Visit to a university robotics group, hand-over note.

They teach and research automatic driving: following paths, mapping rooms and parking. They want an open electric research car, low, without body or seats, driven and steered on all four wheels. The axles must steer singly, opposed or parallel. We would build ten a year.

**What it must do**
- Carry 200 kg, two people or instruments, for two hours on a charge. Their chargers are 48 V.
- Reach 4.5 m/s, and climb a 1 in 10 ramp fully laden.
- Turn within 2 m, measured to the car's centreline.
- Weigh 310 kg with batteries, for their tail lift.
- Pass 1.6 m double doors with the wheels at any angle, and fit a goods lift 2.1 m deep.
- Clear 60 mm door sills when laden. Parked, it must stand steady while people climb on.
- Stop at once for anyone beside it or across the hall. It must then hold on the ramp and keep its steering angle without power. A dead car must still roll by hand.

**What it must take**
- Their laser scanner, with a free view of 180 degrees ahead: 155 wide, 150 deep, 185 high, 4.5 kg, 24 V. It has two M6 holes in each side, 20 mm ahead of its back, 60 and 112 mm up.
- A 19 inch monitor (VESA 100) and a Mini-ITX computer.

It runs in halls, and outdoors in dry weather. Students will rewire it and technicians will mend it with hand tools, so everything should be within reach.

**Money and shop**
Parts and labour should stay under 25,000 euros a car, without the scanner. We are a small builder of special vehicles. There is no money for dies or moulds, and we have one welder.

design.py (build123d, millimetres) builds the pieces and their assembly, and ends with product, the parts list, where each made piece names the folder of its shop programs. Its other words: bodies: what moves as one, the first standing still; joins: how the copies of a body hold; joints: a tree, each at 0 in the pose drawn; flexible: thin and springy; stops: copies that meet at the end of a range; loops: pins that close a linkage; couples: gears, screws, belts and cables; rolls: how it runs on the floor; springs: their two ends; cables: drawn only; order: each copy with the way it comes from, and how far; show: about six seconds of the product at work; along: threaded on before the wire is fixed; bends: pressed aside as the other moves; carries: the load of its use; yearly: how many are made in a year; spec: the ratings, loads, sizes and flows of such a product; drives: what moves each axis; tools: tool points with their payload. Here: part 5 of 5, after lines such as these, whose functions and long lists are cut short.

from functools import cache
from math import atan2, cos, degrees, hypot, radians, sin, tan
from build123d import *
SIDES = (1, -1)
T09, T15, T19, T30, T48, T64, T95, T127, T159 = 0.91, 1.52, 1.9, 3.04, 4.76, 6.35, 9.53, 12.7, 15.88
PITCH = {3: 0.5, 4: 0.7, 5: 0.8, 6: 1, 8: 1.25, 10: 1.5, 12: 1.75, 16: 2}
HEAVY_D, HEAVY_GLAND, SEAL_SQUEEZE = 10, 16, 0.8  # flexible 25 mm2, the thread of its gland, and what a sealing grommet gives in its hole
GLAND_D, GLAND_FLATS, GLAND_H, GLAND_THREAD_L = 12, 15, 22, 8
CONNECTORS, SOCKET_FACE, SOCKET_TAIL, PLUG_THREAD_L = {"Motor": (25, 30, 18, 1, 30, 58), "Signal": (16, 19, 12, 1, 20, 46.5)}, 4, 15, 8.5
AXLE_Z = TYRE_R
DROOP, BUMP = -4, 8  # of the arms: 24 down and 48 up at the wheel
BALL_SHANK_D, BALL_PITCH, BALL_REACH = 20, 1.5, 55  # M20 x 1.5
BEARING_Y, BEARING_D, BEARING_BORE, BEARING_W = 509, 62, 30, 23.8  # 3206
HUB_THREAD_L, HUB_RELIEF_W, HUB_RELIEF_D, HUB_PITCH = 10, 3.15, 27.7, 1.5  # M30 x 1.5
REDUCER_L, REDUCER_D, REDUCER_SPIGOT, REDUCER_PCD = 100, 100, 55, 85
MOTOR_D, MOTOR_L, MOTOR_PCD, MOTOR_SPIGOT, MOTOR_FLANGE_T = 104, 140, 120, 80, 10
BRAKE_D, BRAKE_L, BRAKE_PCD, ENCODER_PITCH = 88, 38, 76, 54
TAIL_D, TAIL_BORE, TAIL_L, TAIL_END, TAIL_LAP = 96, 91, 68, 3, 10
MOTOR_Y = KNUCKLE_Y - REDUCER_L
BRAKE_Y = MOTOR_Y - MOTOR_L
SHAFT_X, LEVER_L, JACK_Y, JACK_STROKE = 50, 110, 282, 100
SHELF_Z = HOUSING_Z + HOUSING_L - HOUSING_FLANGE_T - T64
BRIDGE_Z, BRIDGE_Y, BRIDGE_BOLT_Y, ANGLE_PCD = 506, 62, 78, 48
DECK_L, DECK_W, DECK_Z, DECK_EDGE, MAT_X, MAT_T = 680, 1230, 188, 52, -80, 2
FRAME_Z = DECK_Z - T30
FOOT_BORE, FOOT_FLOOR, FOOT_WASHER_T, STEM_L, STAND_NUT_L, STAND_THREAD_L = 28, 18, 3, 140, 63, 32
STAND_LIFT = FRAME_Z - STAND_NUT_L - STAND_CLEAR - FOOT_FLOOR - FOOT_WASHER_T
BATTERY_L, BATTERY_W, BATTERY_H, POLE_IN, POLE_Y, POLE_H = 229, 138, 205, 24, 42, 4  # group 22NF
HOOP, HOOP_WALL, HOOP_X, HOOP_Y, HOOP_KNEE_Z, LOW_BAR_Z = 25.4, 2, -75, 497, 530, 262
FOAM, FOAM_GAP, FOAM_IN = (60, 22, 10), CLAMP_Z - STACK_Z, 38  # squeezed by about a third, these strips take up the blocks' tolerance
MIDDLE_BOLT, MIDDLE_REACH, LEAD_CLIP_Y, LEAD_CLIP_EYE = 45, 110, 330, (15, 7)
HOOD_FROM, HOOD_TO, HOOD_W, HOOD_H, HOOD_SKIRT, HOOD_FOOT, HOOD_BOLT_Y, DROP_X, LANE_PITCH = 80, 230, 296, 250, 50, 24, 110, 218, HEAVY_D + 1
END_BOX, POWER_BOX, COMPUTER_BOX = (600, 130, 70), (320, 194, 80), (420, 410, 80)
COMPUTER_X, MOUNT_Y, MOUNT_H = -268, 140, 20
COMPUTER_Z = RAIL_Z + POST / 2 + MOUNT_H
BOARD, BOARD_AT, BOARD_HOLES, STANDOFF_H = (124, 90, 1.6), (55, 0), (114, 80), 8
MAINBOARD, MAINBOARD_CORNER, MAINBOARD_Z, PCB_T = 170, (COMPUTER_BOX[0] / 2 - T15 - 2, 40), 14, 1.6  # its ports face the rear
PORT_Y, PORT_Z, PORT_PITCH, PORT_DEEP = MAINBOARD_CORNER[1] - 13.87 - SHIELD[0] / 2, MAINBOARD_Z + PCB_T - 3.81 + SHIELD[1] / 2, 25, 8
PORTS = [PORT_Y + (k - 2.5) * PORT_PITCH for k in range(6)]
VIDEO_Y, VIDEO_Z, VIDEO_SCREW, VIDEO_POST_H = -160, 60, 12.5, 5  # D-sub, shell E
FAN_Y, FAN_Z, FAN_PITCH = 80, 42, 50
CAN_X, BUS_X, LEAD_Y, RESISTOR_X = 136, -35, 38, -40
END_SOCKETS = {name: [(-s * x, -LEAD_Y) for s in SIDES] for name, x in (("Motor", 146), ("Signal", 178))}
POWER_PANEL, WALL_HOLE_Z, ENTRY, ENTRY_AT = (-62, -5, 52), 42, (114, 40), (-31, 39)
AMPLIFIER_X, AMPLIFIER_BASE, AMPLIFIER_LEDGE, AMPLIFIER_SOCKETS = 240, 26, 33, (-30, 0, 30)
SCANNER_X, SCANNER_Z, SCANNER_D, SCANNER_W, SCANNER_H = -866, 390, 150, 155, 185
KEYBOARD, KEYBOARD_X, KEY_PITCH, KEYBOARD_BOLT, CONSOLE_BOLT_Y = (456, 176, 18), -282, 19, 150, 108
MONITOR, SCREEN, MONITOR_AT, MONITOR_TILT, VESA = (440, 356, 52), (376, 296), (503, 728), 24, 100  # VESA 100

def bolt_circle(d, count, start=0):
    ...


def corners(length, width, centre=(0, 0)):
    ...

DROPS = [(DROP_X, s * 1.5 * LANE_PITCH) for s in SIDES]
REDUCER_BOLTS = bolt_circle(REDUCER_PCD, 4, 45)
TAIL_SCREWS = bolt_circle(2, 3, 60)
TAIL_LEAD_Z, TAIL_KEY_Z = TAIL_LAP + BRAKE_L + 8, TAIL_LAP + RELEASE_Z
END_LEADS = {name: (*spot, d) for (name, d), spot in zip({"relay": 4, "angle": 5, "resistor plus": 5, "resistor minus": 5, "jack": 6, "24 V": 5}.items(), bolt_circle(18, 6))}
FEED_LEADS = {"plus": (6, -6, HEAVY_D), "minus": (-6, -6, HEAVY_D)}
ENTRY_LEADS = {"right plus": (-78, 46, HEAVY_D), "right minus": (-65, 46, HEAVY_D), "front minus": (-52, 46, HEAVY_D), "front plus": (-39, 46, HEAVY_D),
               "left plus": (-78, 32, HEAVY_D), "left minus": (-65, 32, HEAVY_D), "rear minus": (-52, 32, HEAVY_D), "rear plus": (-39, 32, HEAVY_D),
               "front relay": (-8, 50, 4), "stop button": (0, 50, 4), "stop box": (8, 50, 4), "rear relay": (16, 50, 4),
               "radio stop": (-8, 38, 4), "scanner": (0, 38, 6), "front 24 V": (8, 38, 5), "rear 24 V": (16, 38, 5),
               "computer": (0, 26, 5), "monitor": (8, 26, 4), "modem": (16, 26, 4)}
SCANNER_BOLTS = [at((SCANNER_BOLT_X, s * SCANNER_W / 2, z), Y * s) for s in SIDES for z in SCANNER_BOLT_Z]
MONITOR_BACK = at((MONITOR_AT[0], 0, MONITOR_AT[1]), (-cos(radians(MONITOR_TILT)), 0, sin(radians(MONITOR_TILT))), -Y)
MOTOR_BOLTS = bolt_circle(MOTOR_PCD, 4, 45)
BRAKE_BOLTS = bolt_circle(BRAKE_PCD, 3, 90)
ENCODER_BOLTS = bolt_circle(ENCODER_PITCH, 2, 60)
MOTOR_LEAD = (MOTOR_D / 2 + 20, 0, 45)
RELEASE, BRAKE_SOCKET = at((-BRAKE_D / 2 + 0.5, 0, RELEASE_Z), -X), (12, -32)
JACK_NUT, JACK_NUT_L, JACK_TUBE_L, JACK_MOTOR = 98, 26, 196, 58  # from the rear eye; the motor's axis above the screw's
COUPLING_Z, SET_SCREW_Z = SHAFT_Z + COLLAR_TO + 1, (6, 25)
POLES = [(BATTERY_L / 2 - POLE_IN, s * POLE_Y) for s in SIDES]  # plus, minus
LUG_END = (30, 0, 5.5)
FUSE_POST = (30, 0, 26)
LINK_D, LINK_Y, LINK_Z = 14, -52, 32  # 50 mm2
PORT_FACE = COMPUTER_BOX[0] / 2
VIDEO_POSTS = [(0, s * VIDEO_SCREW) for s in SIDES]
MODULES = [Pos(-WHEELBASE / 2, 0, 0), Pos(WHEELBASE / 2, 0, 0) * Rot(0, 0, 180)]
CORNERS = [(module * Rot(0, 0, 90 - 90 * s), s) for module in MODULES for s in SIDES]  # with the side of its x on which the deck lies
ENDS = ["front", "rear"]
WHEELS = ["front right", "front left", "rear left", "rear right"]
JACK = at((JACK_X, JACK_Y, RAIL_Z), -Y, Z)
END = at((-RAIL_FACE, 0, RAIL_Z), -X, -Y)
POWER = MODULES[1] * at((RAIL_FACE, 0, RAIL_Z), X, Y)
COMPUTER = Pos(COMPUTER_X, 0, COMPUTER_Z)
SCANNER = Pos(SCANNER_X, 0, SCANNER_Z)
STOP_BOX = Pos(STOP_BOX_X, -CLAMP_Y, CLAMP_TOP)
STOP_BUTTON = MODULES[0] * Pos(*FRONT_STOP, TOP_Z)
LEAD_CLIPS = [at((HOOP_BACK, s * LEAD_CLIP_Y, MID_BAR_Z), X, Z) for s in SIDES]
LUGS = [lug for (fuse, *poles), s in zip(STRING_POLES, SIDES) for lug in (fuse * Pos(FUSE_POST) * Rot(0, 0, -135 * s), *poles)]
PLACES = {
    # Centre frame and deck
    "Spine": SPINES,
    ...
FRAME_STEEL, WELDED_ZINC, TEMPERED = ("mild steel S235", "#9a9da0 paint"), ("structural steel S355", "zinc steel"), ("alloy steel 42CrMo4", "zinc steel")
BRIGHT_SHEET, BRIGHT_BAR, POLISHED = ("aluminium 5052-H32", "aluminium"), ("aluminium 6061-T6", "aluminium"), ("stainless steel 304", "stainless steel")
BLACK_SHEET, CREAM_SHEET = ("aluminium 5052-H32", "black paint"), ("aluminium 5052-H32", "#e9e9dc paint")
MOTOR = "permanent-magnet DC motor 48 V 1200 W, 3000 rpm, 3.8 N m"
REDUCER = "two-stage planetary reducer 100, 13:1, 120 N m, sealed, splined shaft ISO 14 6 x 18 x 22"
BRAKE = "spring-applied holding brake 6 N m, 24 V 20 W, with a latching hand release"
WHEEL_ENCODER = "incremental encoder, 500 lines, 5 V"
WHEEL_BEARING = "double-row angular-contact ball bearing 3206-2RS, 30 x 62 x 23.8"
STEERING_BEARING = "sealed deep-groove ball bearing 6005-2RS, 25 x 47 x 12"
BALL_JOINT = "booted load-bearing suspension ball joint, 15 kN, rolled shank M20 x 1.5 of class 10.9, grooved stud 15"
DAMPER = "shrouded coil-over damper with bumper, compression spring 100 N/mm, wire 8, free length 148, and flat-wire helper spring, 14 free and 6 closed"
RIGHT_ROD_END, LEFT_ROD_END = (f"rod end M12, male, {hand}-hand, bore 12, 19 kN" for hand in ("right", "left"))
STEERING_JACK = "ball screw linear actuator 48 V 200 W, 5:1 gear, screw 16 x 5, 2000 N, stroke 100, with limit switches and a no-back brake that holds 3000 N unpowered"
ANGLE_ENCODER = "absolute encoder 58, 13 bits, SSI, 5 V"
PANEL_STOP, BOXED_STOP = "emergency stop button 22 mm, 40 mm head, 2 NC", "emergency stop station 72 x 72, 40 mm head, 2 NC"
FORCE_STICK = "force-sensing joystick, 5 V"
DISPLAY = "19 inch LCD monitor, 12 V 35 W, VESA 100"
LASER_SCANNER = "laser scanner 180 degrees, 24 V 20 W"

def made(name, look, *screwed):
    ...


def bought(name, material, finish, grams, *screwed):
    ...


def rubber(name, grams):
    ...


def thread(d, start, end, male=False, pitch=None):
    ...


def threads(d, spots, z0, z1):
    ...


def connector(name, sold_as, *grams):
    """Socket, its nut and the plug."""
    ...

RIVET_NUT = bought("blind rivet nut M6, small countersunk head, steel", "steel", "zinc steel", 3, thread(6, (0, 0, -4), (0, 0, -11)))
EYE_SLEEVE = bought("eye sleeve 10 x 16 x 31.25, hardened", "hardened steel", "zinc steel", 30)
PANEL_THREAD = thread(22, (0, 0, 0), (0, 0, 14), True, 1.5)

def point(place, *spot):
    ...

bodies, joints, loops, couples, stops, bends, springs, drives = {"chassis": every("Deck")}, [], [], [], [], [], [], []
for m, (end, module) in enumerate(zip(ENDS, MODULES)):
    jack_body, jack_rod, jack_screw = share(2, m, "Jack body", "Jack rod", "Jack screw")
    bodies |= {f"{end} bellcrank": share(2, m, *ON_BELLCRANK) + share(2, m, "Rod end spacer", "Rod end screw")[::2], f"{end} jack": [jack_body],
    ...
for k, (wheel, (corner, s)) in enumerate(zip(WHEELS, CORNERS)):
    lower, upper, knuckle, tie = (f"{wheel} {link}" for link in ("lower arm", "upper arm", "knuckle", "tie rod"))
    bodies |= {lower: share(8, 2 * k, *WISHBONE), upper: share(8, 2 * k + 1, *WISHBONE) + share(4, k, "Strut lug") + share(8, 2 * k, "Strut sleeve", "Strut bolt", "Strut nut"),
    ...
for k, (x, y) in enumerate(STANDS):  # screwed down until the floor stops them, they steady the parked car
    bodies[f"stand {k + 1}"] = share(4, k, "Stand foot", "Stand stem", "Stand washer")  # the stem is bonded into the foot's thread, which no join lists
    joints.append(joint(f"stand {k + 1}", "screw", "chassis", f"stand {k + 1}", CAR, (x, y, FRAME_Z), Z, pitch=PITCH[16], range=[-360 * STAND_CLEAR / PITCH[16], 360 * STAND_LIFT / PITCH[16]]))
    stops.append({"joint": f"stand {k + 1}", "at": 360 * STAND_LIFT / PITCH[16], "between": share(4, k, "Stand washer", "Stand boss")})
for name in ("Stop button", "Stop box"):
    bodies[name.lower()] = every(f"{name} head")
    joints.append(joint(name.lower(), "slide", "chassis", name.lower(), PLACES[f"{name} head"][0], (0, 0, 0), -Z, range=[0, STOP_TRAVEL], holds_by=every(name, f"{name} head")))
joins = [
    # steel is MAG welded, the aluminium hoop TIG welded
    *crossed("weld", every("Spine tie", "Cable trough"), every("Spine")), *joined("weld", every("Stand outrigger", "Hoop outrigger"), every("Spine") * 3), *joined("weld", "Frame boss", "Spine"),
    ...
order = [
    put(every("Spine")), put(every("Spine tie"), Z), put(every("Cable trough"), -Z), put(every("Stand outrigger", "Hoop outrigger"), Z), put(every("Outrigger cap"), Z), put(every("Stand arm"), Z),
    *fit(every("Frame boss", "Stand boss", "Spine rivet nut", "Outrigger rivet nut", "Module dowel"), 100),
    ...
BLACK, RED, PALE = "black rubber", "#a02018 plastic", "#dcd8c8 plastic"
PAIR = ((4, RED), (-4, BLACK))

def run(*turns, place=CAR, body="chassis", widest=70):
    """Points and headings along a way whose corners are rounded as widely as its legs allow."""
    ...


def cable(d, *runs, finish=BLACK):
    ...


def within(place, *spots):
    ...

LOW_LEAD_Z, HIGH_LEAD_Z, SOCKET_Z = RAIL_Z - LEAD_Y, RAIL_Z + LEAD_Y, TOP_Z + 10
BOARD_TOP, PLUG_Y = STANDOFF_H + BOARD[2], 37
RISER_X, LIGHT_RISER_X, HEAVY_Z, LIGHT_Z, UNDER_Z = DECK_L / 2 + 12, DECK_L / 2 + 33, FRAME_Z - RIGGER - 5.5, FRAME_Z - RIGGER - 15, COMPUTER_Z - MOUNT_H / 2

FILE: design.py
# Lanes in the trough, from left to right: the 48 V leads lie on the others
LANES = ({name: (k - 2.5) * LANE_PITCH for k, name in enumerate(("left minus", "left plus", "front plus", "front minus", "right minus", "right plus"))}
         | {name: (k - 4.5) * 6 for k, name in enumerate(("video", "computer", "front 24 V", "scanner", "radio stop", "stop box", "stop button", "front relay", "rear CAN", "modem data"))})


def trunk(name):
    """Down past the front edge of the deck, and between the spines to its rear edge."""
    x, z = (RISER_X, HEAVY_Z) if name.endswith(("plus", "minus")) else (LIGHT_RISER_X, LIGHT_Z)
    return [(-x, LANES[name], 215), (-x, LANES[name], z), (x + LANE_PITCH * name.startswith("left"), LANES[name], z)]


def through_entry(name, out, *inside):
    """Into the power box; a bare x lies in line with the lead's hole."""
    y, z, _ = ENTRY_LEADS[name]
    return within(POWER, *[spot if isinstance(spot, tuple) else (spot, y, z) for spot in (out, POWER_BOX[0] / 2 + 2, *inside)])


def to_power_box(name, *inside):
    """Along the trunk and up to the entry plate, each lead round the one before."""
    lane, (x, _, z) = LANES[name], trunk(name)[-1]
    high, out = (280 + lane, 200 + (27.5 - lane) % (4 * LANE_PITCH)) if z == HEAVY_Z else (222 + lane, 264 - lane)
    return [*trunk(name), (x, lane, high), (x, -out, high), *through_entry(name, out, *inside)]


def to_relay(name, x):
    return x, (x, 33, ENTRY_LEADS[name][1])


def to_12_volts(name, x):
    return x, (x, 32, 24)


def to_24_volts(name, x):
    y = ENTRY_LEADS[name][0]
    return -14, (-44, y, 22), (x, y, 22), (x, 32, 22)


def from_port(k):
    """Out of the back of the computer, and forward under it."""
    x, z = COMPUTER_X + PORT_FACE, COMPUTER_Z + PORT_Z
    return [(x - PORT_DEEP, PORTS[k], z), (x + 60, PORTS[k], z), (x + 60, PORTS[k], UNDER_Z), (HOOP_X - 40, PORTS[k], UNDER_Z)]


def from_board(x, y, high):
    return [(BOARD_AT[0] + x, y, BOARD_TOP), (BOARD_AT[0] + x, y, high)]


def past_grommet(name, high, out):
    """In line with a lead's hole in an end box's upper grommet: inside, and outside."""
    x, y, _ = END_LEADS[name]
    return [(BUS_X + x, LEAD_Y + y, z) for z in (high, 0, -out)]


def to_amplifier(s, socket, y, high):
    """Along the top of an end box, and down into a wheel amplifier's motor, supply or signal socket."""
    x = s * (AMPLIFIER_X + AMPLIFIER_SOCKETS[socket])
    return [(x, AMPLIFIER_LEDGE + y, z) for z in (high, T15 + AMPLIFIER_BASE - 4)]


def wheel_cables(k):
    """Motor pair and signal lead belong to the drive: each has a slack loop, and a plug on the end box. Then the wires behind the two sockets."""
    module, s, knuckle = MODULES[k // 2], CORNERS[k][1], f"{WHEELS[k]} knuckle"
    side = lambda *spots: [(x, s * y, z) for x, y, z in spots]
    gland, tail, box = MOTOR_Y - MOTOR_LEAD[2], BRAKE_Y + TAIL_LAP - TAIL_LEAD_Z, module * END
    (power_x, _), (signal_x, _) = (spots[k % 2] for spots in END_SOCKETS.values())
    plug = lambda name, x: point(END, x, -LEAD_Y, -SOCKET_FACE - CONNECTORS[name][-1])
    power = run(plug("Motor", power_x), *side((-36, abs(power_x), LOW_LEAD_Z), (-105, 320, 412)), place=module)
    signal = run(plug("Signal", signal_x), *side((-76, abs(signal_x), LOW_LEAD_Z), (-84, 186, 368), (-128, 262, 350), (-142, 255, 310)), place=module)
    return [cable(10, power, run(*side((-MOTOR_LEAD[0] - 6, gland, AXLE_Z), (-MOTOR_LEAD[0], gland, AXLE_Z)), place=module, body=knuckle)),
            cable(6, signal, run(*side((-98, 404, 152), (-66, 420, 163), (-66, 290, 165), (-84, tail, AXLE_Z), (-26, tail, AXLE_Z)), place=module, body=knuckle, widest=30), finish=PALE),
            cable(2.5, run((BRAKE_SOCKET[0] + 5, BRAKE_SOCKET[1], BRAKE_L + 8), (27, BRAKE_SOCKET[1], BRAKE_L + 8), (34, -16, BRAKE_L + 8), (23, -7, BRAKE_L + 8), place=PLACES["Brake body"][k], body=knuckle)),
            *[cable(5, run((power_x + s * y, -LEAD_Y, SOCKET_TAIL), (power_x + s * y, -LEAD_Y, 50), (power_x + s * y, AMPLIFIER_LEDGE + y, 50), *to_amplifier(-s, 0, y, 50), place=box), finish=look) for y, look in PAIR],
            cable(3, run(*from_board(-s * 40, PLUG_Y, 66), (signal_x, 4 - LEAD_Y, 66), (signal_x, 4 - LEAD_Y, SOCKET_TAIL), place=box), finish=PALE),
            cable(3, run(*from_board(-18 - s * 7, -PLUG_Y, 58), (37 - s * 22, -4 - LEAD_Y, 58), (signal_x, -4 - LEAD_Y, 58), (signal_x, -4 - LEAD_Y, SOCKET_TAIL), place=box))]


def axle_cables(m):
    module, box = MODULES[m], MODULES[m] * END
    jack = within(END, (-71, 30, 28), *past_grommet("jack", 28, 46))
    angle = within(END, *from_board(4, PLUG_Y, 52), *past_grommet("angle", 52, 62)) + [(-75, -90, 512), (SHAFT_X, -72, BRIDGE_Z + 30), (SHAFT_X, -40, BRIDGE_Z + 30)]
    resistor = lambda name, y: (within(END, (-138, 48 + y, T15 + 30), (-138, 48 + y, 48), (-62, 48 + y, 48), *past_grommet(name, 48, 47 + y))
                                + [(-105 + y, 72, 480), (-105 + y, 72, 400), (-105 + y, 8 + y, SHELF_Z - 27), (RESISTOR_X - 37, 8 + y, SHELF_Z - 27)])
    return [
        cable(6, run(*jack, place=module), run((JACK_MOTOR, 0, 180), (JACK_MOTOR, 0, 148), place=module * JACK, body=f"{ENDS[m]} jack")),
        cable(5, run(*angle, place=module), finish=PALE),
        *[cable(5, run((BUS_X + s * 12, y, 56), (s * (152 - y / 2), y, 56), (s * (180 - y / 2), AMPLIFIER_LEDGE + y, 56), *to_amplifier(s, 1, y, 56), place=box), finish=look) for s in SIDES for y, look in PAIR],
        *[cable(3, run((BUS_X - 12, y, 28), (-71, y, 28), place=box), finish=look) for y, look in PAIR],
        *[cable(5, run((BUS_X - 12, y - 4, 45), (-133, y - 4, 45), (-153 + y, y - 4, 10), (-153 + y, 20, 10), (-153 + y, 27, 10), place=box), finish=look) for y, look in PAIR],
        *[cable(5, run(*resistor(name, y), place=module), finish=look) for name, (y, look) in zip(("resistor plus", "resistor minus"), PAIR)],
        *[cable(3, run(*from_board(x, -PLUG_Y, 62), (s * 130, -20, 62), (s * 180, AMPLIFIER_LEDGE, 62), *to_amplifier(s, 2, 0, 62), place=box), finish=PALE) for x, s in ((10, -1), (42, 1))],
        cable(3, run(*from_board(26, -PLUG_Y, 52), (60, -24, 52), (-56, -24, 52), (-56, -24, 28), (-71, -24, 28), place=box), finish=PALE),
    ]


def to_battery_bar(name):
    """A string's plus ends on the isolator, every other 48 V lead on the fuse block."""
    return to_power_box(name, 36 + T15 - POWER_BOX[0] / 2 if name in ("right plus", "left plus") else 90)


def string_cables(k):
    """Fused front lead, three links and rear lead; the ways are given for the right string, and the left one mirrors them with its poles reversed."""
    s, hand, lugs = SIDES[k], ("right", "left")[k], LUGS[8 * k:8 * k + 8]
    side = lambda *spots: [(x, s * y, z) for x, y, z in spots]
    lug = lambda n, reach=39: within(lugs[n], LUG_END, (LUG_END[0] + reach, 0, LUG_END[2]))
    front, rear = (f"{hand} {pole}" for pole in ("plus", "minus")[::s])
    clip_x, _, clip_z = point(LEAD_CLIPS[k], LEAD_CLIP_EYE[0], 0, LEAD_CLIP_EYE[1])
    front_z, rear_z, low_z = (lug(n)[0][2] for n in (0, 7, 3))
    return [cable(HEAVY_D, run(*way)) for way in (
        [*lug(0, 50), (-RISER_X, s * 130, front_z), (-RISER_X, LANES[front], front_z), *to_battery_bar(front)[1:]],
        [*lug(1, 42), *lug(2, 42)[::-1]],
        [*lug(3, 36), *side((-130, 511, low_z), (-130, 490, 490), (-275, 505, 566)), *lug(4, 40)[::-1]],
        [*lug(5, 76), *side((-28, 444, 545), (clip_x, 430, clip_z), (clip_x, 190, clip_z)), *lug(6, 95)[::-1]],
        [*lug(7, 6), *[(*DROPS[k], z) for z in (rear_z, FRAME_Z - 5, HEAVY_Z)], *to_battery_bar(rear)[2:]])]


def feed_cables(pole):
    """One pole of both axles' 48 V, from the fuse block."""
    across, down, _ = FEED_LEADS[pole]
    lane, rear = -BUS_X - across, through_entry(f"rear {pole}", 222 - across, 90)
    bus = lambda m: within(MODULES[m], *within(END, (-lane, -14, 40), (-lane, down - LEAD_Y, 40), (-lane, down - LEAD_Y, -60)), (-40, lane, LOW_LEAD_Z + 1))
    return [cable(HEAVY_D, run(*bus(0), (-470, lane, LOW_LEAD_Z + 1), (-RISER_X, LANES[f"front {pole}"], LOW_LEAD_Z), *to_battery_bar(f"front {pole}")[1:])),
            cable(HEAVY_D, run(*bus(1), *within(MODULES[1], (12 + across, lane, LOW_LEAD_Z + 1), (12 + across, 222 - across, rear[0][2])), *rear))]


def to_board(m, name, out):
    """From a board's supply or relay plug, out of its box."""
    x, high, y = {"24 V": (-48, 44, 18), "relay": (-36.5, 47, 31)}[name]
    return within(MODULES[m] * END, *from_board(x, -PLUG_Y, high), (BOARD_AT[0] + x - 10, y, high - 8), *past_grommet(name, high - 8, out))


def to_can(m, *way, widest=70):
    """Along way to an end box, and through its gland to the board's CAN plug."""
    box = MODULES[m] * END
    outside = run(*way, *within(box, (CAN_X, LEAD_Y, -62), (CAN_X, LEAD_Y, -GLAND_H)), widest=widest)
    return outside + run((CAN_X, LEAD_Y, GLAND_THREAD_L), (CAN_X, LEAD_Y, 42), *from_board(54, -17.5, 42)[::-1], place=box)


def from_scanner(s):
    return within(SCANNER, (2, s * 26, SCANNER_H + 12), (32, s * 26, SCANNER_H + 12))


def to_radio_stop(y, reach):
    return [(-568 - reach, y, SOCKET_Z + 3), (-568, y, SOCKET_Z + 3)]


def by_trunk(name, unit, x):
    return to_power_box(name, *unit(name, x))


def from_above(name, out, unit, x):
    return through_entry(name, out, *unit(name, x))


STOP_POLES = [within(STOP_BUTTON, (0, s * 4, -42), (0, s * 4, -95)) for s in SIDES]

# Rails
#   48 V: two strings of four 12 V 60 Ah blocks, each with a 150 A fuse on its front pole (plus on the right, minus on the left), on 25 mm2 (69 A, 134 A briefly); then isolator and contactor, both 300 A, on 50 mm2 (130 A, 260 A briefly);
#     a 150 A fuse and 25 mm2 to each axle's bus block (65 A, 130 A briefly), which fuses each amplifier's lead; neither pole is joined to the frame
#     braking: each bus block has a shunt regulator, which above 56 V puts up to 4.2 kW into its resistor, also with the contactor open
#     charging: capped socket on a 20 A fuse, between isolator and contactor; the plug opens a contact in the safety relay's supply, so the brakes stay on and the shunt regulators off the charger
#   24 V 8 A: converter on its own fuse, between isolator and contactor; both axle boards with their brakes (2 A each), scanner (0.9 A), safety relay, radio stop and contactor coil (0.9 A)
#   12 V 12 A: converter likewise; computer (5 A), monitor (3 A), modem and inertial unit (0.6 A)
#   5 V 0.5 A, 3.3 V and +/-12 V 40 mA: on each axle board, for its three encoders, its controller and its set points
# Loads
#   four wheel motors, 30 A, 60 A peak: a wheel amplifier each, which feeds its own fans; 2 x 6 mm2 in a black sleeve, on the motor plug
#   four brakes and four wheel encoders: axle board J10, J11 and J5, J6; one pale lead a wheel, on the signal plug
#   two steering jacks with their limit switches, 5 A: steering amplifier, black lead; their no-back brakes need no current; two steering encoders: axle board J4, pale lead
#   six amplifiers: set point +/-10 V, enable and fault on axle board J7 to J9; both axle boards: 24 V on J1, CAN from J3 to the computer
#   both stop buttons and the radio stop: two closed loops in one four-core lead, to the safety relay, which also watches the contactor's mirror contact. Until the reset key is pressed,
#     one of its contacts drops the contactor, and one for each axle opens J12, which takes the 24 V from the brakes and the enable from the amplifiers
#   scanner, modem, inertial unit, keyboard, joystick and monitor: the computer's ports; fan and disk: the computer's supply
cables = [
    *[c for k in range(4) for c in wheel_cables(k)], *[c for k, pole in enumerate(FEED_LEADS) for c in axle_cables(k) + string_cables(k) + feed_cables(pole)],
    # in the power box: isolator to contactor to the axles' fuses, isolator to the small fuses, charging and its interlock, the converters' inputs, reset, the relay's supply, coil and mirror contact
    *[cable(LINK_D, run((start, LINK_Y, LINK_Z), (end, LINK_Y, LINK_Z), place=POWER), finish=RED) for start, end in ((-122.5, -86), (-18, 20))],
    cable(5, run((-122.5, -46, 57), (-12, -46, 57), (4, -46, 48), (20, -46, 48), place=POWER), finish=RED),
    cable(6, run((-132.5, POWER_PANEL[1], WALL_HOLE_Z), (-118, POWER_PANEL[1], WALL_HOLE_Z), (-92, -22, 57), (-12, -22, 57), (4, -22, 46), (20, -22, 46), place=POWER)),
    cable(3, run((-132.5, 4, 47), (-115, 4, 47), (-80, 66, 50), (109, 66, 50), place=POWER)),
    cable(5, run((20, -28, 12), (-12, -28, 12), (-12, 4, 12), (-120, 4, 14), (-120, 32, 22), place=POWER)),
    cable(5, run((20, -18, 22), (0, -18, 22), (0, 32, 22), place=POWER)),
    cable(3, run((-151, POWER_PANEL[2], WALL_HOLE_Z), (-120, POWER_PANEL[2], WALL_HOLE_Z), (-80, 72, 50), (109, 72, 50), place=POWER)),
    cable(3, run((-62, 32, 24), (-62, 22, 24), (-62, 22, 50), (-62, 60, 50), (109, 60, 50), place=POWER)),
    cable(3, run((109, 48, 50), (-40, 48, 50), (-40, -13, 46), place=POWER)),
    # 24 V to the axle boards, the scanner and the radio stop
    cable(5, run(*to_board(0, "24 V", 230), (-490, 31, UNDER_Z), (-400, 31, UNDER_Z), (-400, 50, 400), *by_trunk("front 24 V", to_24_volts, -84))),
    cable(5, run(*to_board(1, "24 V", 140), (612, -225, 476), *from_above("rear 24 V", 225, to_24_volts, -74))),
    cable(6, run(*from_scanner(1), (-835, 28, 440), (-835, -112, 400), (-829, -105, 320), (-834, -64, 245), (-812, -75, 194), (-880, -10, 194), (-878, -120, 194), (-750, -134, 196), (-745, LANES["scanner"], 202),
                 (-700, LANES["scanner"], 200), (-640, LANES["scanner"], 150), (-460, LANES["scanner"], 145), *by_trunk("scanner", to_24_volts, -95)[1:])),
    cable(4, run(*to_radio_stop(86, 24)[::-1], (-584, 180, 612), (-528, 180, 612), (-510, 180, 470), (-420, 180, 410), (-410, 30, 330), *by_trunk("radio stop", to_24_volts, -106), widest=30)),
    # the stop loops, and the relay's contact for each axle
    cable(4, run(*STOP_POLES[0], (-628, -88, 480), (-625, -88, 415), (-590, -52, 415), (-LIGHT_RISER_X, -52, 415), *by_trunk("stop button", to_relay, 117.5))),
    cable(4, run(*STOP_POLES[1], (-660, -190, 500), (-730, -204, 520), (-690, -155, 620), (-612, -95, 612), *to_radio_stop(70, 42)), finish=PALE),
    cable(4, run(*to_radio_stop(78, 32)[::-1], (-592, 190, 612), (-520, 190, 612), (-500, 190, UNDER_Z), (-300, 100, UNDER_Z - 8), (-115, -226, UNDER_Z - 8), *within(STOP_BOX, (-3, 73, 22), (-3, 45, 22)), widest=30)),
    cable(4, run(*within(STOP_BOX, (3, 45, 22), (3, 78, 22)), (-102, -217, 455), (-300, -205, 440), (-385, -150, 420), *by_trunk("stop box", to_relay, 124))),
    cable(4, run(*to_board(0, "relay", 100), (-540, 38, HIGH_LEAD_Z), (-490, 38, UNDER_Z), (-410, 38, UNDER_Z), (-385, 70, 400), *by_trunk("front relay", to_relay, 111))),
    cable(4, run(*to_board(1, "relay", 150), (602, -215, 484), *from_above("rear relay", 232, to_relay, 130.5))),
    # 12 V to computer, monitor and sensors
    cable(5, run(*within(COMPUTER, (-80, 97, 10), (-80, 130, 10), (-172, 130, 15), (-172, 20, WALL_HOLE_Z), (-238, 20, WALL_HOLE_Z)), (-506, 20, UNDER_Z), (-440, 20, UNDER_Z - 4), (-400, -30, 440),
                 *by_trunk("computer", to_12_volts, 20))),
    cable(4, run(*within(MONITOR_BACK, (150, 70, 0), (150, 70, -95)), (640, -170, 645), (560, -205, 610), (470, -208, 520), *from_above("monitor", 205, to_12_volts, 35))),
    cable(4, run((650, -20, SOCKET_Z), (633, -20, SOCKET_Z), (633, -20, 655), (600, -170, 635), (540, -195, 585), (460, -195, 520), *from_above("modem", 192, to_12_volts, 50)), finish=PALE),

    cable(4, run((657, -205, SOCKET_Z), (634, -205, SOCKET_Z), (634, -42, SOCKET_Z), (650, -42, SOCKET_Z))),
    # in the computer
    cable(6, run((-45, 97, 10), (-45, 120, 10), (22, 120, 30), (22, 10, 50), (48, -10, 50), (48, -10, MAINBOARD_Z + PCB_T), place=COMPUTER)),
    cable(4, run((-70, -58, 10), (-70, -30, 10), (48, -50, 46), (48, -50, MAINBOARD_Z + PCB_T), place=COMPUTER), finish=RED),
    cable(3, run((-60, 97, 10), (-60, 130, 10), (201, 130, FAN_Z), (201, FAN_Y + 30, FAN_Z), place=COMPUTER)),
    cable(4, run((T15 + 22 - PORT_FACE, VIDEO_Y, VIDEO_Z), (-120, VIDEO_Y, VIDEO_Z), (48, -90, 50), (48, -90, MAINBOARD_Z + PCB_T), place=COMPUTER)),
    # data: CAN to both axles, scanner, modem, joystick, keyboard, video
    cable(6, to_can(0, *from_port(0), (-520, -215, 474), (-555, -345, 470), (-620, -420, 452), (-700, -395, 425), (-735, -300, 415), (-708, -215, 410), widest=110), finish=PALE),
    cable(4, to_can(1, *from_port(3), (-385, -40, UNDER_Z), *trunk("rear CAN"), (LIGHT_RISER_X, LANES["rear CAN"], 280), (LIGHT_RISER_X, 230, 330), (560, 230, 470)), finish=PALE),
    cable(6, run(*from_scanner(-1), (-835, -40, 480), (-828, -170, 375), (-815, -172, 262), (-762, -172, 278), (-735, -200, 380), (-690, -205, 430), (-686, -172, 550), (-640, -172, 625), (-632, -205, 530),
                 (-640, -185, 470), (-440, -185, UNDER_Z), *from_port(1)[::-1])),
    cable(4, run(*from_port(4), (-335, -16, UNDER_Z - 2), (-335, 70, 440), (-LIGHT_RISER_X, 90, 360), *trunk("modem data"), (LIGHT_RISER_X, LANES["modem data"], 270), (LIGHT_RISER_X, 240, 320), (520, 200, 580), (633, 120, 660),
                 (633, 2, 655), (633, 2, SOCKET_Z), (650, 2, SOCKET_Z))),
    cable(4, run(*from_port(2), (-440, -166, UNDER_Z), (-515, -172, UNDER_Z), (-522, -195, 614), (-590, -175, 612), (-590, -72, SOCKET_Z), (-569, -72, SOCKET_Z))),
    cable(4, run(*from_port(5), (-400, 70, UNDER_Z), (-475, 70, UNDER_Z), (-495, 70, UNDER_Z), (-495, 70, 578), (-470, 125, 582), (-400, 122, 613), (-400, KEYBOARD[1] / 2, 613)), finish=PALE),
    cable(6, run(*within(PLACES["Video plug"][0], (42, 0, 0), (66, 0, 0)), (-550, -205, 515), (-535, -205, 450), (-450, -210, 410), (-380, -190, 330), *trunk("video"), (LIGHT_RISER_X, LANES["video"], 176),
                 (LIGHT_RISER_X, LANES["video"], 194), (LIGHT_RISER_X, -291, 190), (430, -291, 470), (545, -215, 640), *within(MONITOR_BACK, (130, -40, -45), (130, -40, 0)))),
]

product = {
    "name": "Four-wheel-drive, four-wheel-steer research car",
    "yearly": 10,
    "pieces": {
        "Spine": made("Spine", FRAME_STEEL),
        "Spine tie": made("Spine tie", FRAME_STEEL),
        "Stand outrigger": made("Stand outrigger", FRAME_STEEL),
        "Outrigger cap": made("Outrigger cap", FRAME_STEEL),
        "Stand arm": made("Stand arm", FRAME_STEEL),
        "Hoop outrigger": made("Hoop outrigger", FRAME_STEEL),
        "Cable trough": made("Cable trough", FRAME_STEEL),
        "Frame boss": made("Frame boss", FRAME_STEEL),
        "Stand boss": made("Stand boss", FRAME_STEEL, thread(16, (0, 0, 0), (0, 0, STAND_THREAD_L))),
        "Spine rivet nut": RIVET_NUT,
        "Outrigger rivet nut": RIVET_NUT,
        "Module dowel": {"bought": "ISO2338 8x55"},
        "Deck": made("Deck", BRIGHT_SHEET),
        "Deck nut": {"bought": "CLINCH M6"},
        "Deck gland": bought("dome gland M16 x 1.5 with strain relief, for 6 to 11 mm", "PA6", "black plastic", 6, thread(HEAVY_GLAND, (0, 0, 0), (0, 0, -GLAND_THREAD_L), True, 1.5)),
        "Deck gland nut": bought("gland locknut M16 x 1.5", "brass", "chrome", 3, thread(HEAVY_GLAND, (0, 0, 0), (0, 0, 3), pitch=1.5)),
        "Deck screw": {"bought": "ISO7380 M6x16"},
        "Deck mat": made("Deck mat", ("rubber EPDM", "#767b72 rubber")),
        "Stand foot": made("Stand foot", BRIGHT_BAR, thread(16, (0, 0, 0), (0, 0, FOOT_FLOOR))),
        "Stand stem": {"bought": "ROD M16x140"},
        "Stand washer": bought("rubber washer 16 x 25 x 3", "rubber EPDM", "black rubber", 1),
        "Module post": made("Module post", FRAME_STEEL),
        "Module rafter": made("Module rafter", FRAME_STEEL),
        "Pivot plate": made("Pivot plate", FRAME_STEEL),
        "Module cheek": made("Module cheek", FRAME_STEEL),
        "Cheek gusset": made("Cheek gusset", FRAME_STEEL),
        "Steering shelf": made("Steering shelf", FRAME_STEEL),
        "Outer rail": made("Outer rail", FRAME_STEEL),
        "Inner rail": made("Inner rail", FRAME_STEEL),
        "Jack lug": made("Jack lug", FRAME_STEEL),
        "Top plate": made("Top plate", FRAME_STEEL),
        "Top plate nut": {"bought": "CLINCH M6"},
        "Strut plate": made("Strut plate", FRAME_STEEL),
        "Outer rail rivet nut": RIVET_NUT,
        "Inner rail rivet nut": RIVET_NUT,
        "Module bolt": {"bought": "ISO4762 M10x20"},
        "Arm nose": made("Arm nose", WELDED_ZINC),
        "Arm tube": made("Arm tube", WELDED_ZINC),
        "Arm eye": made("Arm eye", WELDED_ZINC),
        "Strut lug": made("Strut lug", WELDED_ZINC),
        "Pivot bush": bought("top-hat suspension bush 16 x 20 x 14, flange 25", "acetal (POM)", "black plastic", 3),
        "Pivot sleeve": EYE_SLEEVE,
        "Pivot bolt": {"bought": "ISO4762 M10x55"},
        "Pivot nut": {"bought": "ISO7040 M10"},
        "Ball joint housing": bought(BALL_JOINT, "alloy steel 42CrMo4", "zinc steel", 200, thread(BALL_SHANK_D, (0, -16, 0), (0, -BALL_REACH, 0), True, BALL_PITCH)),
        "Ball joint stud": bought(BALL_JOINT, "hardened steel", "blackened steel", 90),
        "Ball joint boot": bought(BALL_JOINT, "rubber CR", "black rubber", 3),
        "Ball joint jam nut": {"bought": "ISO4035 M20x1.5"},
        "Strut body": bought(DAMPER, "aluminium", "#c9b078 metal", 650),
        "Strut rod": bought(DAMPER, "steel", "#3c3e46 metal", 520),
        "Strut spring": bought(DAMPER, "spring steel", "blackened steel", 500),
        "Strut bumper": bought(DAMPER, "TPU", "black rubber", 13),
        "Strut sleeve": EYE_SLEEVE,
        "Strut bolt": {"bought": "ISO4762 M10x55"},
        "Strut nut": {"bought": "ISO7040 M10"},
        "Knuckle": made("Knuckle", ("aluminium 7075-T6", "aluminium")),
        "Pinch screw": {"bought": "ISO4762 M8x45"},
        "Pinch nut": {"bought": "ISO7040 M8"},
        "Wheel bearing outer ring": bought(WHEEL_BEARING, "bearing steel 100Cr6", "steel", 195),
        "Wheel bearing inner ring": bought(WHEEL_BEARING, "bearing steel 100Cr6", "steel", 95),
        "Wheel bearing circlip": bought("bore circlip DIN 472 62 x 2, groove 65 x 2.15", "spring steel", "blackened steel", 12) | {"flexible": True},
        "Hub": made("Hub", TEMPERED),
        "Hub nut": bought("self-locking shaft nut KM6, M30 x 1.5", "steel", "steel", 43, thread(BEARING_BORE, (0, 0, 0), (0, 0, 7), pitch=HUB_PITCH)),
        "Hub cap": made("Hub cap", BRIGHT_BAR),
        "Reducer case": bought(REDUCER, "steel and aluminium", "black paint", 1900, *threads(6, MOTOR_BOLTS, 0, 12), *threads(8, REDUCER_BOLTS, REDUCER_L, REDUCER_L - 18)),
        "Reducer sun": bought(REDUCER, "hardened steel", "steel", 160),
        "Reducer carrier": bought(REDUCER, "hardened steel", "steel", 460),
        "Reducer output": bought(REDUCER, "hardened steel", "steel", 690),
        "Reducer screw": {"bought": "ISO4762 M8x80"},
        "Motor stator": bought(MOTOR, "steel", "black paint", 3400, *threads(4, BRAKE_BOLTS, MOTOR_L, MOTOR_L - 10),
                               *[thread(4, *[(x * r, y * r, MOTOR_L - TAIL_LAP / 2) for r in (TAIL_BORE / 2, TAIL_BORE / 2 - 10)]) for x, y in TAIL_SCREWS]),
        "Motor armature": bought(MOTOR, "steel and copper", "copper", 3100),
        "Motor bearing": bought(MOTOR, "bearing steel 100Cr6", "steel", 65),
        "Motor screw": {"bought": "ISO4762 M6x20"},
        "Brake body": bought(BRAKE, "steel", "zinc steel", 1100, *threads(3, ENCODER_BOLTS, BRAKE_L, BRAKE_L - 7)),
        "Brake disc": bought(BRAKE, "steel", "blackened steel", 100),
        "Brake release": bought(BRAKE, "hardened steel", "blackened steel", 6),
        "Brake screw": {"bought": "ISO4762 M4x45"},
        "Wheel encoder": bought(WHEEL_ENCODER, "PBT-GF30", "black plastic", 22),
        "Wheel encoder disc": bought(WHEEL_ENCODER, "aluminium", "aluminium", 7),
        "Wheel encoder screw": {"bought": "ISO4762 M3x8"},
        "Tail cap": made("Tail cap", BRIGHT_BAR),
        "Tail cap screw": {"bought": "ISO7380 M4x10"},
        "Tail cap grommet": rubber("rubber grommet for a 12 mm hole, 12 x 8, 3 mm panel", 1),
        "Tail cap plug": bought("rubber blanking plug for a 12 mm hole", "rubber EPDM", "black rubber", 1),
        "Rim": bought("steel wheel 3.50 x 10, four bolts on 100", "steel", "#b4b7ba paint", 2900),
        "Tyre": bought("tubeless scooter tyre 120/70-10, 212 kg", "rubber NR", "#3b3d3c rubber", 2700),
        "Tyre valve": bought("snap-in tyre valve TR412", "rubber EPDM", "black rubber", 8),
        "Wheel bolt": {"bought": "ISO4017 M10x16"},
        "Bearing housing": made("Bearing housing", BRIGHT_BAR),
        "Housing screw": {"bought": "ISO4762 M6x16"},
        "Steering bearing outer ring": bought(STEERING_BEARING, "bearing steel 100Cr6", "steel", 52),
        "Steering bearing inner ring": bought(STEERING_BEARING, "bearing steel 100Cr6", "steel", 29),
        "Bearing spacer": made("Bearing spacer", BRIGHT_BAR),
        "Steering circlip": bought("bore circlip DIN 472 47 x 1.75, groove 49.5 x 1.85", "spring steel", "blackened steel", 6) | {"flexible": True},
        "Steering shaft": made("Steering shaft", TEMPERED),
        "Steering lever": made("Steering lever", WELDED_ZINC),
        "Bellcrank key": bought("parallel key DIN6885 A 8 x 7 x 50, steel C45", "steel C45", "steel", 21),
        "Bellcrank": made("Bellcrank", WELDED_ZINC),
        "Bellcrank boss": made("Bellcrank boss", WELDED_ZINC),
        "Bellcrank washer": bought("shaft end washer 8.4 x 34 x 4", "steel", "zinc steel", 27),
        "Bellcrank screw": {"bought": "ISO4762 M8x20"},
        "Jack body": bought(STEERING_JACK, "aluminium and steel", "black paint", 2220),
        "Jack screw": bought(STEERING_JACK, "hardened steel", "steel", 280),
        "Jack rod": bought(STEERING_JACK, "stainless steel 304", "chrome", 620),
        "Jack sleeve": EYE_SLEEVE,
        "Jack anchor bolt": {"bought": "ISO4762 M10x55"},
        "Jack rod pin": bought("fork bolt with ground shank 10 x 30 and thread M8", "alloy steel 12.9", "blackened steel", 33, thread(8, (0, 0, -30), (0, 0, -43), True)),
        "Jack anchor nut": {"bought": "ISO7040 M10"},
        "Jack rod nut": {"bought": "ISO7040 M8"},
        "Encoder bridge": made("Encoder bridge", BRIGHT_SHEET),
        "Bridge screw": {"bought": "ISO4762 M6x8"},
        "Steering encoder": bought(ANGLE_ENCODER, "aluminium", "dark grey paint", 260, *threads(3, bolt_circle(ANGLE_PCD, 3, 90), 0, 8)),
        "Steering encoder shaft": bought(ANGLE_ENCODER, "stainless steel 304", "steel", 40),
        "Steering encoder screw": {"bought": "ISO4762 M3x8"},
        "Encoder coupling": bought("beam coupling 25 x 30 for set screws, bores 10", "aluminium", "aluminium", 30, *[thread(4, (12.5, 0, z), (5, 0, z)) for z in SET_SCREW_Z]),
        "Coupling screw": {"bought": "ISO4026 M4x8"},
        "Steering arm": made("Steering arm", WELDED_ZINC),
        "Steering arm dowel": {"bought": "ISO2338 6x16"},
        "Steering arm screw": {"bought": "ISO4762 M8x50"},
        "Tie rod": made("Tie rod", WELDED_ZINC),
        "Inner rod end": bought(RIGHT_ROD_END, "steel", "zinc steel", 59, thread(12, (0, 0, -54), (0, 0, -21), True)),
        "Inner rod end ball": bought(RIGHT_ROD_END, "bearing steel 100Cr6", "chrome", 26),
        "Outer rod end": bought(LEFT_ROD_END, "steel", "zinc steel", 59, thread(12, (0, 0, -54), (0, 0, -21), True) | {"hand": "left"}),
        "Outer rod end ball": bought(LEFT_ROD_END, "bearing steel 100Cr6", "chrome", 26),
        "Inner jam nut": {"bought": "ISO4035 M12"},
        "Outer jam nut": bought("thin nut M12, left-hand", "steel", "zinc steel", 8, thread(12, (0, 0, 0), (0, 0, 6)) | {"hand": "left"}),
        "Rod end spacer": bought("spacer washer 12 x 16 x 3", "steel", "zinc steel", 2),
        "Rod end screw": {"bought": "ISO4762 M12x35"},
        "End box": made("End box", ("aluminium 5052-H32", "#8f9392 paint")),
        "End box lid": made("End box lid", POLISHED),
        "End box screw": {"bought": "ISO7380 M6x12"},
        "End box nut": {"bought": "CLINCH M4"},
        "End lid screw": {"bought": "ISO7380 M4x6"},
        "End box grommet": rubber("sealing grommet for a 32 mm hole and six leads of 4 to 6, 1.5 mm panel", 5),
        "Feed grommet": rubber("sealing grommet for a 32 mm hole and two leads of 10, 1.5 mm panel", 5),
        "Small gland": bought("dome gland M12 x 1.5 with strain relief, for 3.5 to 7 mm", "PA6", "black plastic", 4, thread(12, (0, 0, 0), (0, 0, -GLAND_THREAD_L), True, 1.5)),
        "Small gland nut": bought("gland locknut M12 x 1.5", "PA6", "black plastic", 1, thread(12, (0, 0, 0), (0, 0, 5), pitch=1.5)),
        **connector("Motor", "2 poles, 60 A", 40, 8, 50),
        **connector("Signal", "M12, 8 poles, 2 A", 15, 3, 22),
        "Wheel amplifier": bought("four-quadrant DC servo amplifier 48 V, 30 A, 60 A peak, set point +/-10 V, on a heat sink with two fans", "aluminium", "black paint", 780),
        "Steering amplifier": bought("four-quadrant DC servo amplifier 48 V, 10 A, set point +/-10 V", "aluminium", "black paint", 260),
        "Bus block": bought("two-pole distribution block 48 V 150 A, outlets fused 60, 60, 60 and 10 A", "PA6 V0", "grey plastic", 90),
        "Shunt regulator": bought("shunt regulator for a 48 V bus, cuts in at 56 V, 80 A peak", "aluminium", "aluminium", 80),
        "Amplifier screw": {"bought": "ISO7380 M4x8"},
        "Brake resistor": bought("aluminium-housed braking resistor 0.75 ohm 200 W, 10 kJ a stop", "aluminium", "aluminium", 440),
        "Resistor screw": {"bought": "ISO7380 M4x10"},
        "Axle board": made("Axle board", ("FR4", "green")),
        "Board standoff": {"bought": "STANDOFF M3x8"},
        "Board screw": {"bought": "ISO4762 M3x8"},
        "Hoop sole": made("Hoop sole", BRIGHT_BAR),
        "Right hoop post": made("Right hoop post", BRIGHT_BAR),
        "Left hoop post": made("Left hoop post", BRIGHT_BAR),
        "Hoop knee": made("Hoop knee", BRIGHT_BAR),
        "Hoop top": made("Hoop top", BRIGHT_BAR),
        "Hoop mid bar": made("Hoop mid bar", BRIGHT_BAR),
        "Hoop low bar": made("Hoop low bar", BRIGHT_BAR),
        "Hoop leg": made("Hoop leg", BRIGHT_BAR),
        "Leg sole": made("Leg sole", BRIGHT_BAR),
        "Post rivet nut": RIVET_NUT,
        "Top rivet nut": RIVET_NUT,
        "Mid rivet nut": RIVET_NUT,
        "Low rivet nut": RIVET_NUT,
        "Hoop screw": {"bought": "ISO7380 M6x20"},
        "Battery": bought("sealed lead-acid battery 12 V 60 Ah, 229 x 138 x 205, M6 terminals", "lead and ABS", "#b9bac6 plastic", 17000, *threads(6, POLES, BATTERY_H + POLE_H, BATTERY_H + POLE_H - 12)),
        "Lower band": made("Lower band", POLISHED),
        "Upper band": made("Upper band", ("stainless steel 304", "#55504f metal")),
        "Lower band washer": made("Lower band washer", POLISHED),
        "Upper band washer": made("Upper band washer", POLISHED),
        "Band screw": {"bought": "ISO4762 M6x16"},
        "Foam strip": bought(f"self-adhesive EPDM foam pad {FOAM[0]} x {FOAM[1]}, free height {FOAM[2]}", "foam", "black rubber", 2),
        "Battery pad": made("Battery pad", ("rubber EPDM", "grey rubber")),
        "Battery buffer": made("Battery buffer", ("rubber EPDM", "black rubber")),
        "Clamp spacer": made("Clamp spacer", BRIGHT_BAR),
        "Battery clamp": made("Battery clamp", ("aluminium 5052-H32", "black paint")),
        "Clamp screw": {"bought": "ISO7380 M6x25"},
        "Middle clamp": made("Middle clamp", BRIGHT_SHEET),
        "Middle clamp screw": {"bought": "ISO7380 M6x16"},
        "Battery hood": made("Battery hood", BLACK_SHEET),
        "Hood screw": {"bought": "ISO7380 M6x12"},
        "Terminal fuse": bought("battery terminal fuse 58 V 150 A in its insulated holder, M6", "copper and ceramic", "black plastic", 60, *threads(6, [FUSE_POST[:2]], FUSE_POST[2], FUSE_POST[2] - 12)),
        "Battery lug": bought("insulated ring terminal 25 mm2, M6", "copper", "black plastic", 9),
        "Pole bolt": {"bought": "ISO4017 M6x12"},
        "Pole cap": bought("push-on insulating cap for an M6 bolt head", "rubber EPDM", "black rubber", 2),
        "Lead clip": bought("rubber-lined cable clamp 10 x 15, M6", "steel", "zinc steel", 8),
        "Lead clip screw": {"bought": "ISO7380 M6x12"},
        "Terminal guard": made("Terminal guard", ("PETG", "white plastic")),
        "Guard screw": {"bought": "ISO7380 M4x20"},
        "Power box": made("Power box", BLACK_SHEET),
        "Power box lid": made("Power box lid", BLACK_SHEET),
        "Power box screw": {"bought": "ISO7380 M6x12"},
        "Power box nut": {"bought": "CLINCH M4"},
        "Power lid screw": {"bought": "ISO7380 M4x6"},
        "Power box grommet": rubber("membrane cable entry grommet for a 114 x 40 opening, 19 leads to 11 mm, 1.5 mm panel", 28),
        "Converter 24 V": bought("DC converter 48 V to 24 V, 200 W", "aluminium", "aluminium", 330),
        "Converter 12 V": bought("DC converter 48 V to 12 V, 150 W", "aluminium", "aluminium", 330),
        "Safety relay": bought("two-channel safety relay 24 V with cross-fault detection, three contacts, reset and feedback inputs", "PA6 V0", "yellow plastic", 160),
        "Fuse block": bought("fuse block 58 V 300 A: two axles 150 A, charger 20 A, two converters 7.5 A, and a minus bar", "PBT-GF30 V0", "black plastic", 330),
        "Contactor": bought("sealed DC contactor 48 V 300 A, breaks 2000 A, with precharge and a mirror contact, coil 24 V", "PBT-GF30 V0", "black plastic", 480),
        "Power unit screw": {"bought": "ISO7380 M4x8"},
        "Isolator": bought("battery isolator switch 48 V 300 A", "PA6 V0", "red plastic", 200, PANEL_THREAD),
        "Charge socket": bought("keyed charging socket, 3 touch-proof female contacts, 48 V 25 A, with a 24 V 2 A interlock contact that the plug opens", "PA6 V0", "black plastic", 45, PANEL_THREAD),
        "Charge cap": bought("screw-on sealing cap M22 x 1.5", "PA6", "black plastic", 3, thread(22, (0, 0, -6), (0, 0, 0), pitch=1.5)),
        "Reset button": bought("piezo key 22 mm without travel, 24 V", "aluminium", "aluminium", 15, thread(22, (0, 0, 0), (0, 0, -9), True, 1.5)),
        "Panel nut": bought("knurled panel ring M22 x 1.5", "PA6", "black plastic", 3, thread(22, (0, 0, 0), (0, 0, 6), pitch=1.5)),
        "Stop button": bought(PANEL_STOP, "PA6", "black plastic", 42, thread(22, (0, 0, 0), (0, 0, -14), True, 1.5)),
        "Stop button head": bought(PANEL_STOP, "PA6", "red plastic", 14),
        "Stop box": bought(BOXED_STOP, "PC", "white plastic", 150),
        "Stop box head": bought(BOXED_STOP, "PA6", "red plastic", 14),
        "Stop box screw": {"bought": "ISO7380 M4x8"},
        "Rubber mount": bought("vibration mount 20 x 20 M6, stud and tapped hole", "steel and elastomer", "black rubber", 20, thread(6, (0, 0, 0), (0, 0, -12), True), thread(6, (0, 0, MOUNT_H), (0, 0, MOUNT_H - 8))),
        "Computer case": made("Computer case", CREAM_SHEET),
        "Computer lid": made("Computer lid", CREAM_SHEET),
        "Mount screw": {"bought": "ISO7380 M6x8"},
        "Computer nut": {"bought": "CLINCH M4"},
        "Computer lid screw": {"bought": "ISO7380 M4x6"},
        "Computer grommet": rubber("rubber grommet for a 12 mm hole, 12 x 8, 1.5 mm panel", 1),
        "Mainboard standoff": {"bought": "STANDOFF M3x14"},
        "Mainboard": bought("Mini-ITX industrial computer with CAN card, 12 V 45 W", "FR4 and aluminium", "#3d5a48 plastic", 700),
        "Mainboard screw": {"bought": "ISO4762 M3x8"},
        "Disk": bought("2.5 inch disk in its carrier, 5 V", "aluminium", "aluminium", 160),
        "Computer supply": bought("DC ATX supply, 12 V in, 120 W", "aluminium", "aluminium", 300),
        "Computer unit screw": {"bought": "ISO7380 M4x8"},
        "Fan": bought("fan 60 x 15 with M4 inserts, 12 V 2 W", "PBT-GF30", "black plastic", 42, *threads(4, corners(FAN_PITCH, FAN_PITCH), 0, 15)),
        "Fan screw": {"bought": "ISO7380 M4x12"},
        "Video socket": bought("VGA panel socket with its lead", "steel and PVC", "black plastic", 25, *threads(3, VIDEO_POSTS, 0, -6)),
        "Video post": bought("D-sub jack post M3", "brass", "chrome", 1, thread(3, (0, 0, 0), (0, 0, -6), True), thread(3, (0, 0, VIDEO_POST_H), (0, 0, 0.5))),
        "Video plug": bought("VGA plug with two jack screws", "PVC", "#58a8dc plastic", 20, *[thread(3, (0, s * VIDEO_SCREW, 0), (-3.5, s * VIDEO_SCREW, 0), True) for s in SIDES]),
        "Console plate": made("Console plate", BRIGHT_BAR),
        "Console screw": {"bought": "ISO7380 M6x16"},
        "Keyboard": bought("industrial keyboard with M4 inserts, 5 V", "ABS", "#e4dcc0 plastic", 900, *threads(4, [(s * KEYBOARD_BOLT, 0) for s in SIDES], 0, 9)),
        "Keyboard screw": {"bought": "ISO7380 M4x12"},
        "Radio stop": bought("radio stop receiver 24 V", "PC", "#f0d820 plastic", 130),
        "Joystick base": bought(FORCE_STICK, "PA6", "black plastic", 110),
        "Joystick grip": bought(FORCE_STICK, "PA6", "white plastic", 70),
        "Joystick cap": bought(FORCE_STICK, "PA6", "#f0d860 plastic", 25),
        "Console unit screw": {"bought": "ISO7380 M4x8"},
        "Monitor stand": made("Monitor stand", BLACK_SHEET),
        "Rear top screw": {"bought": "ISO7380 M6x16"},
        "Monitor": bought(DISPLAY, "ABS", "#c4c2bc plastic", 700),
        "Monitor back": bought(DISPLAY, "ABS", "black plastic", 1900, *threads(4, corners(VESA, VESA), 0, 10)),
        "Monitor screen": bought(DISPLAY, "glass", "#050506 plastic", 900),
        "Monitor screw": {"bought": "ISO7380 M4x12"},
        "Sensor tray": made("Sensor tray", BRIGHT_SHEET),
        "Sensor tray nut": {"bought": "CLINCH M4"},
        "Radio modem": bought("radio modem with satellite receiver, 12 V 5 W", "aluminium", "black paint", 320),
        "Inertial unit": bought("inertial measurement unit, 12 V 2 W", "aluminium", "dark grey paint", 180),
        "Sensor screw": {"bought": "ISO7380 M4x8"},
        "Nose tray": made("Nose tray", BRIGHT_SHEET),
        "Nose screw": {"bought": "ISO7380 M6x16"},
        "Nose pylon": made("Nose pylon", BRIGHT_SHEET),
        "Pylon nut": {"bought": "CLINCH M6"},
        "Pylon screw": {"bought": "ISO7380 M6x16"},
        "Bracket screw": {"bought": "ISO7380 M6x12"},
        "Scanner bracket": made("Scanner bracket", BLACK_SHEET),
        "Scanner": bought(LASER_SCANNER, "aluminium", "#62a8ec paint", 3900, *[thread(6, point(bolt, 0, 0, 0), point(bolt, 0, 0, -12)) for bolt in SCANNER_BOLTS]),
        "Scanner window": bought(LASER_SCANNER, "PC", "#08080c plastic", 480),
        "Scanner plug": bought(LASER_SCANNER, "PA6", "black plastic", 60),
        "Scanner washer": {"bought": "ISO7089 M6"},
        "Scanner screw": {"bought": "ISO4762 M6x14"},
    },
    "bodies": bodies, "joins": joins, "joints": joints, "loops": loops, "couples": couples, "stops": stops, "bends": bends, "springs": springs, "drives": drives, "cables": cables, "order": order,
    "rolls": {"along": [-1, 0, 0], "wheels": [[f"{wheel} wheel", f"Tyre-{k + 1}"] for k, wheel in enumerate(WHEELS)]},
    "tools": [{"on": "Deck-1", "at": [130, 0, DECK_Z], "payload_kg": 200}],  # the middle of a load that stands on the mat, each side of the rear pair of blocks
    "carries": [{"on": ["Deck-1"], "newtons": 2000}],
    "spec": {"grams": 310000, "volts": 48, "run_hours": 2},
    "show": [
        {"move": {f"stand {k + 1}": 360 * STAND_LIFT / PITCH[16] for k in range(4)}, "seconds": 0.8},
        {"move": {"roll": 500}, "seconds": 1.2},
        {"move": {"front steering": JACK_STROKE / 2, "rear steering": JACK_STROKE / 2}, "seconds": 0.8},
        {"move": {"front steering": -JACK_STROKE / 2}, "seconds": 1},
        {"move": {f"{wheel} suspension": BUMP for wheel in WHEELS[1::2]}, "seconds": 0.6},
        {"move": {"front steering": 0, "rear steering": 0} | {f"{wheel} suspension": 0 for wheel in WHEELS[1::2]}, "seconds": 0.7},
        {"move": {"roll": 0}, "seconds": 1.2},
    ],
}
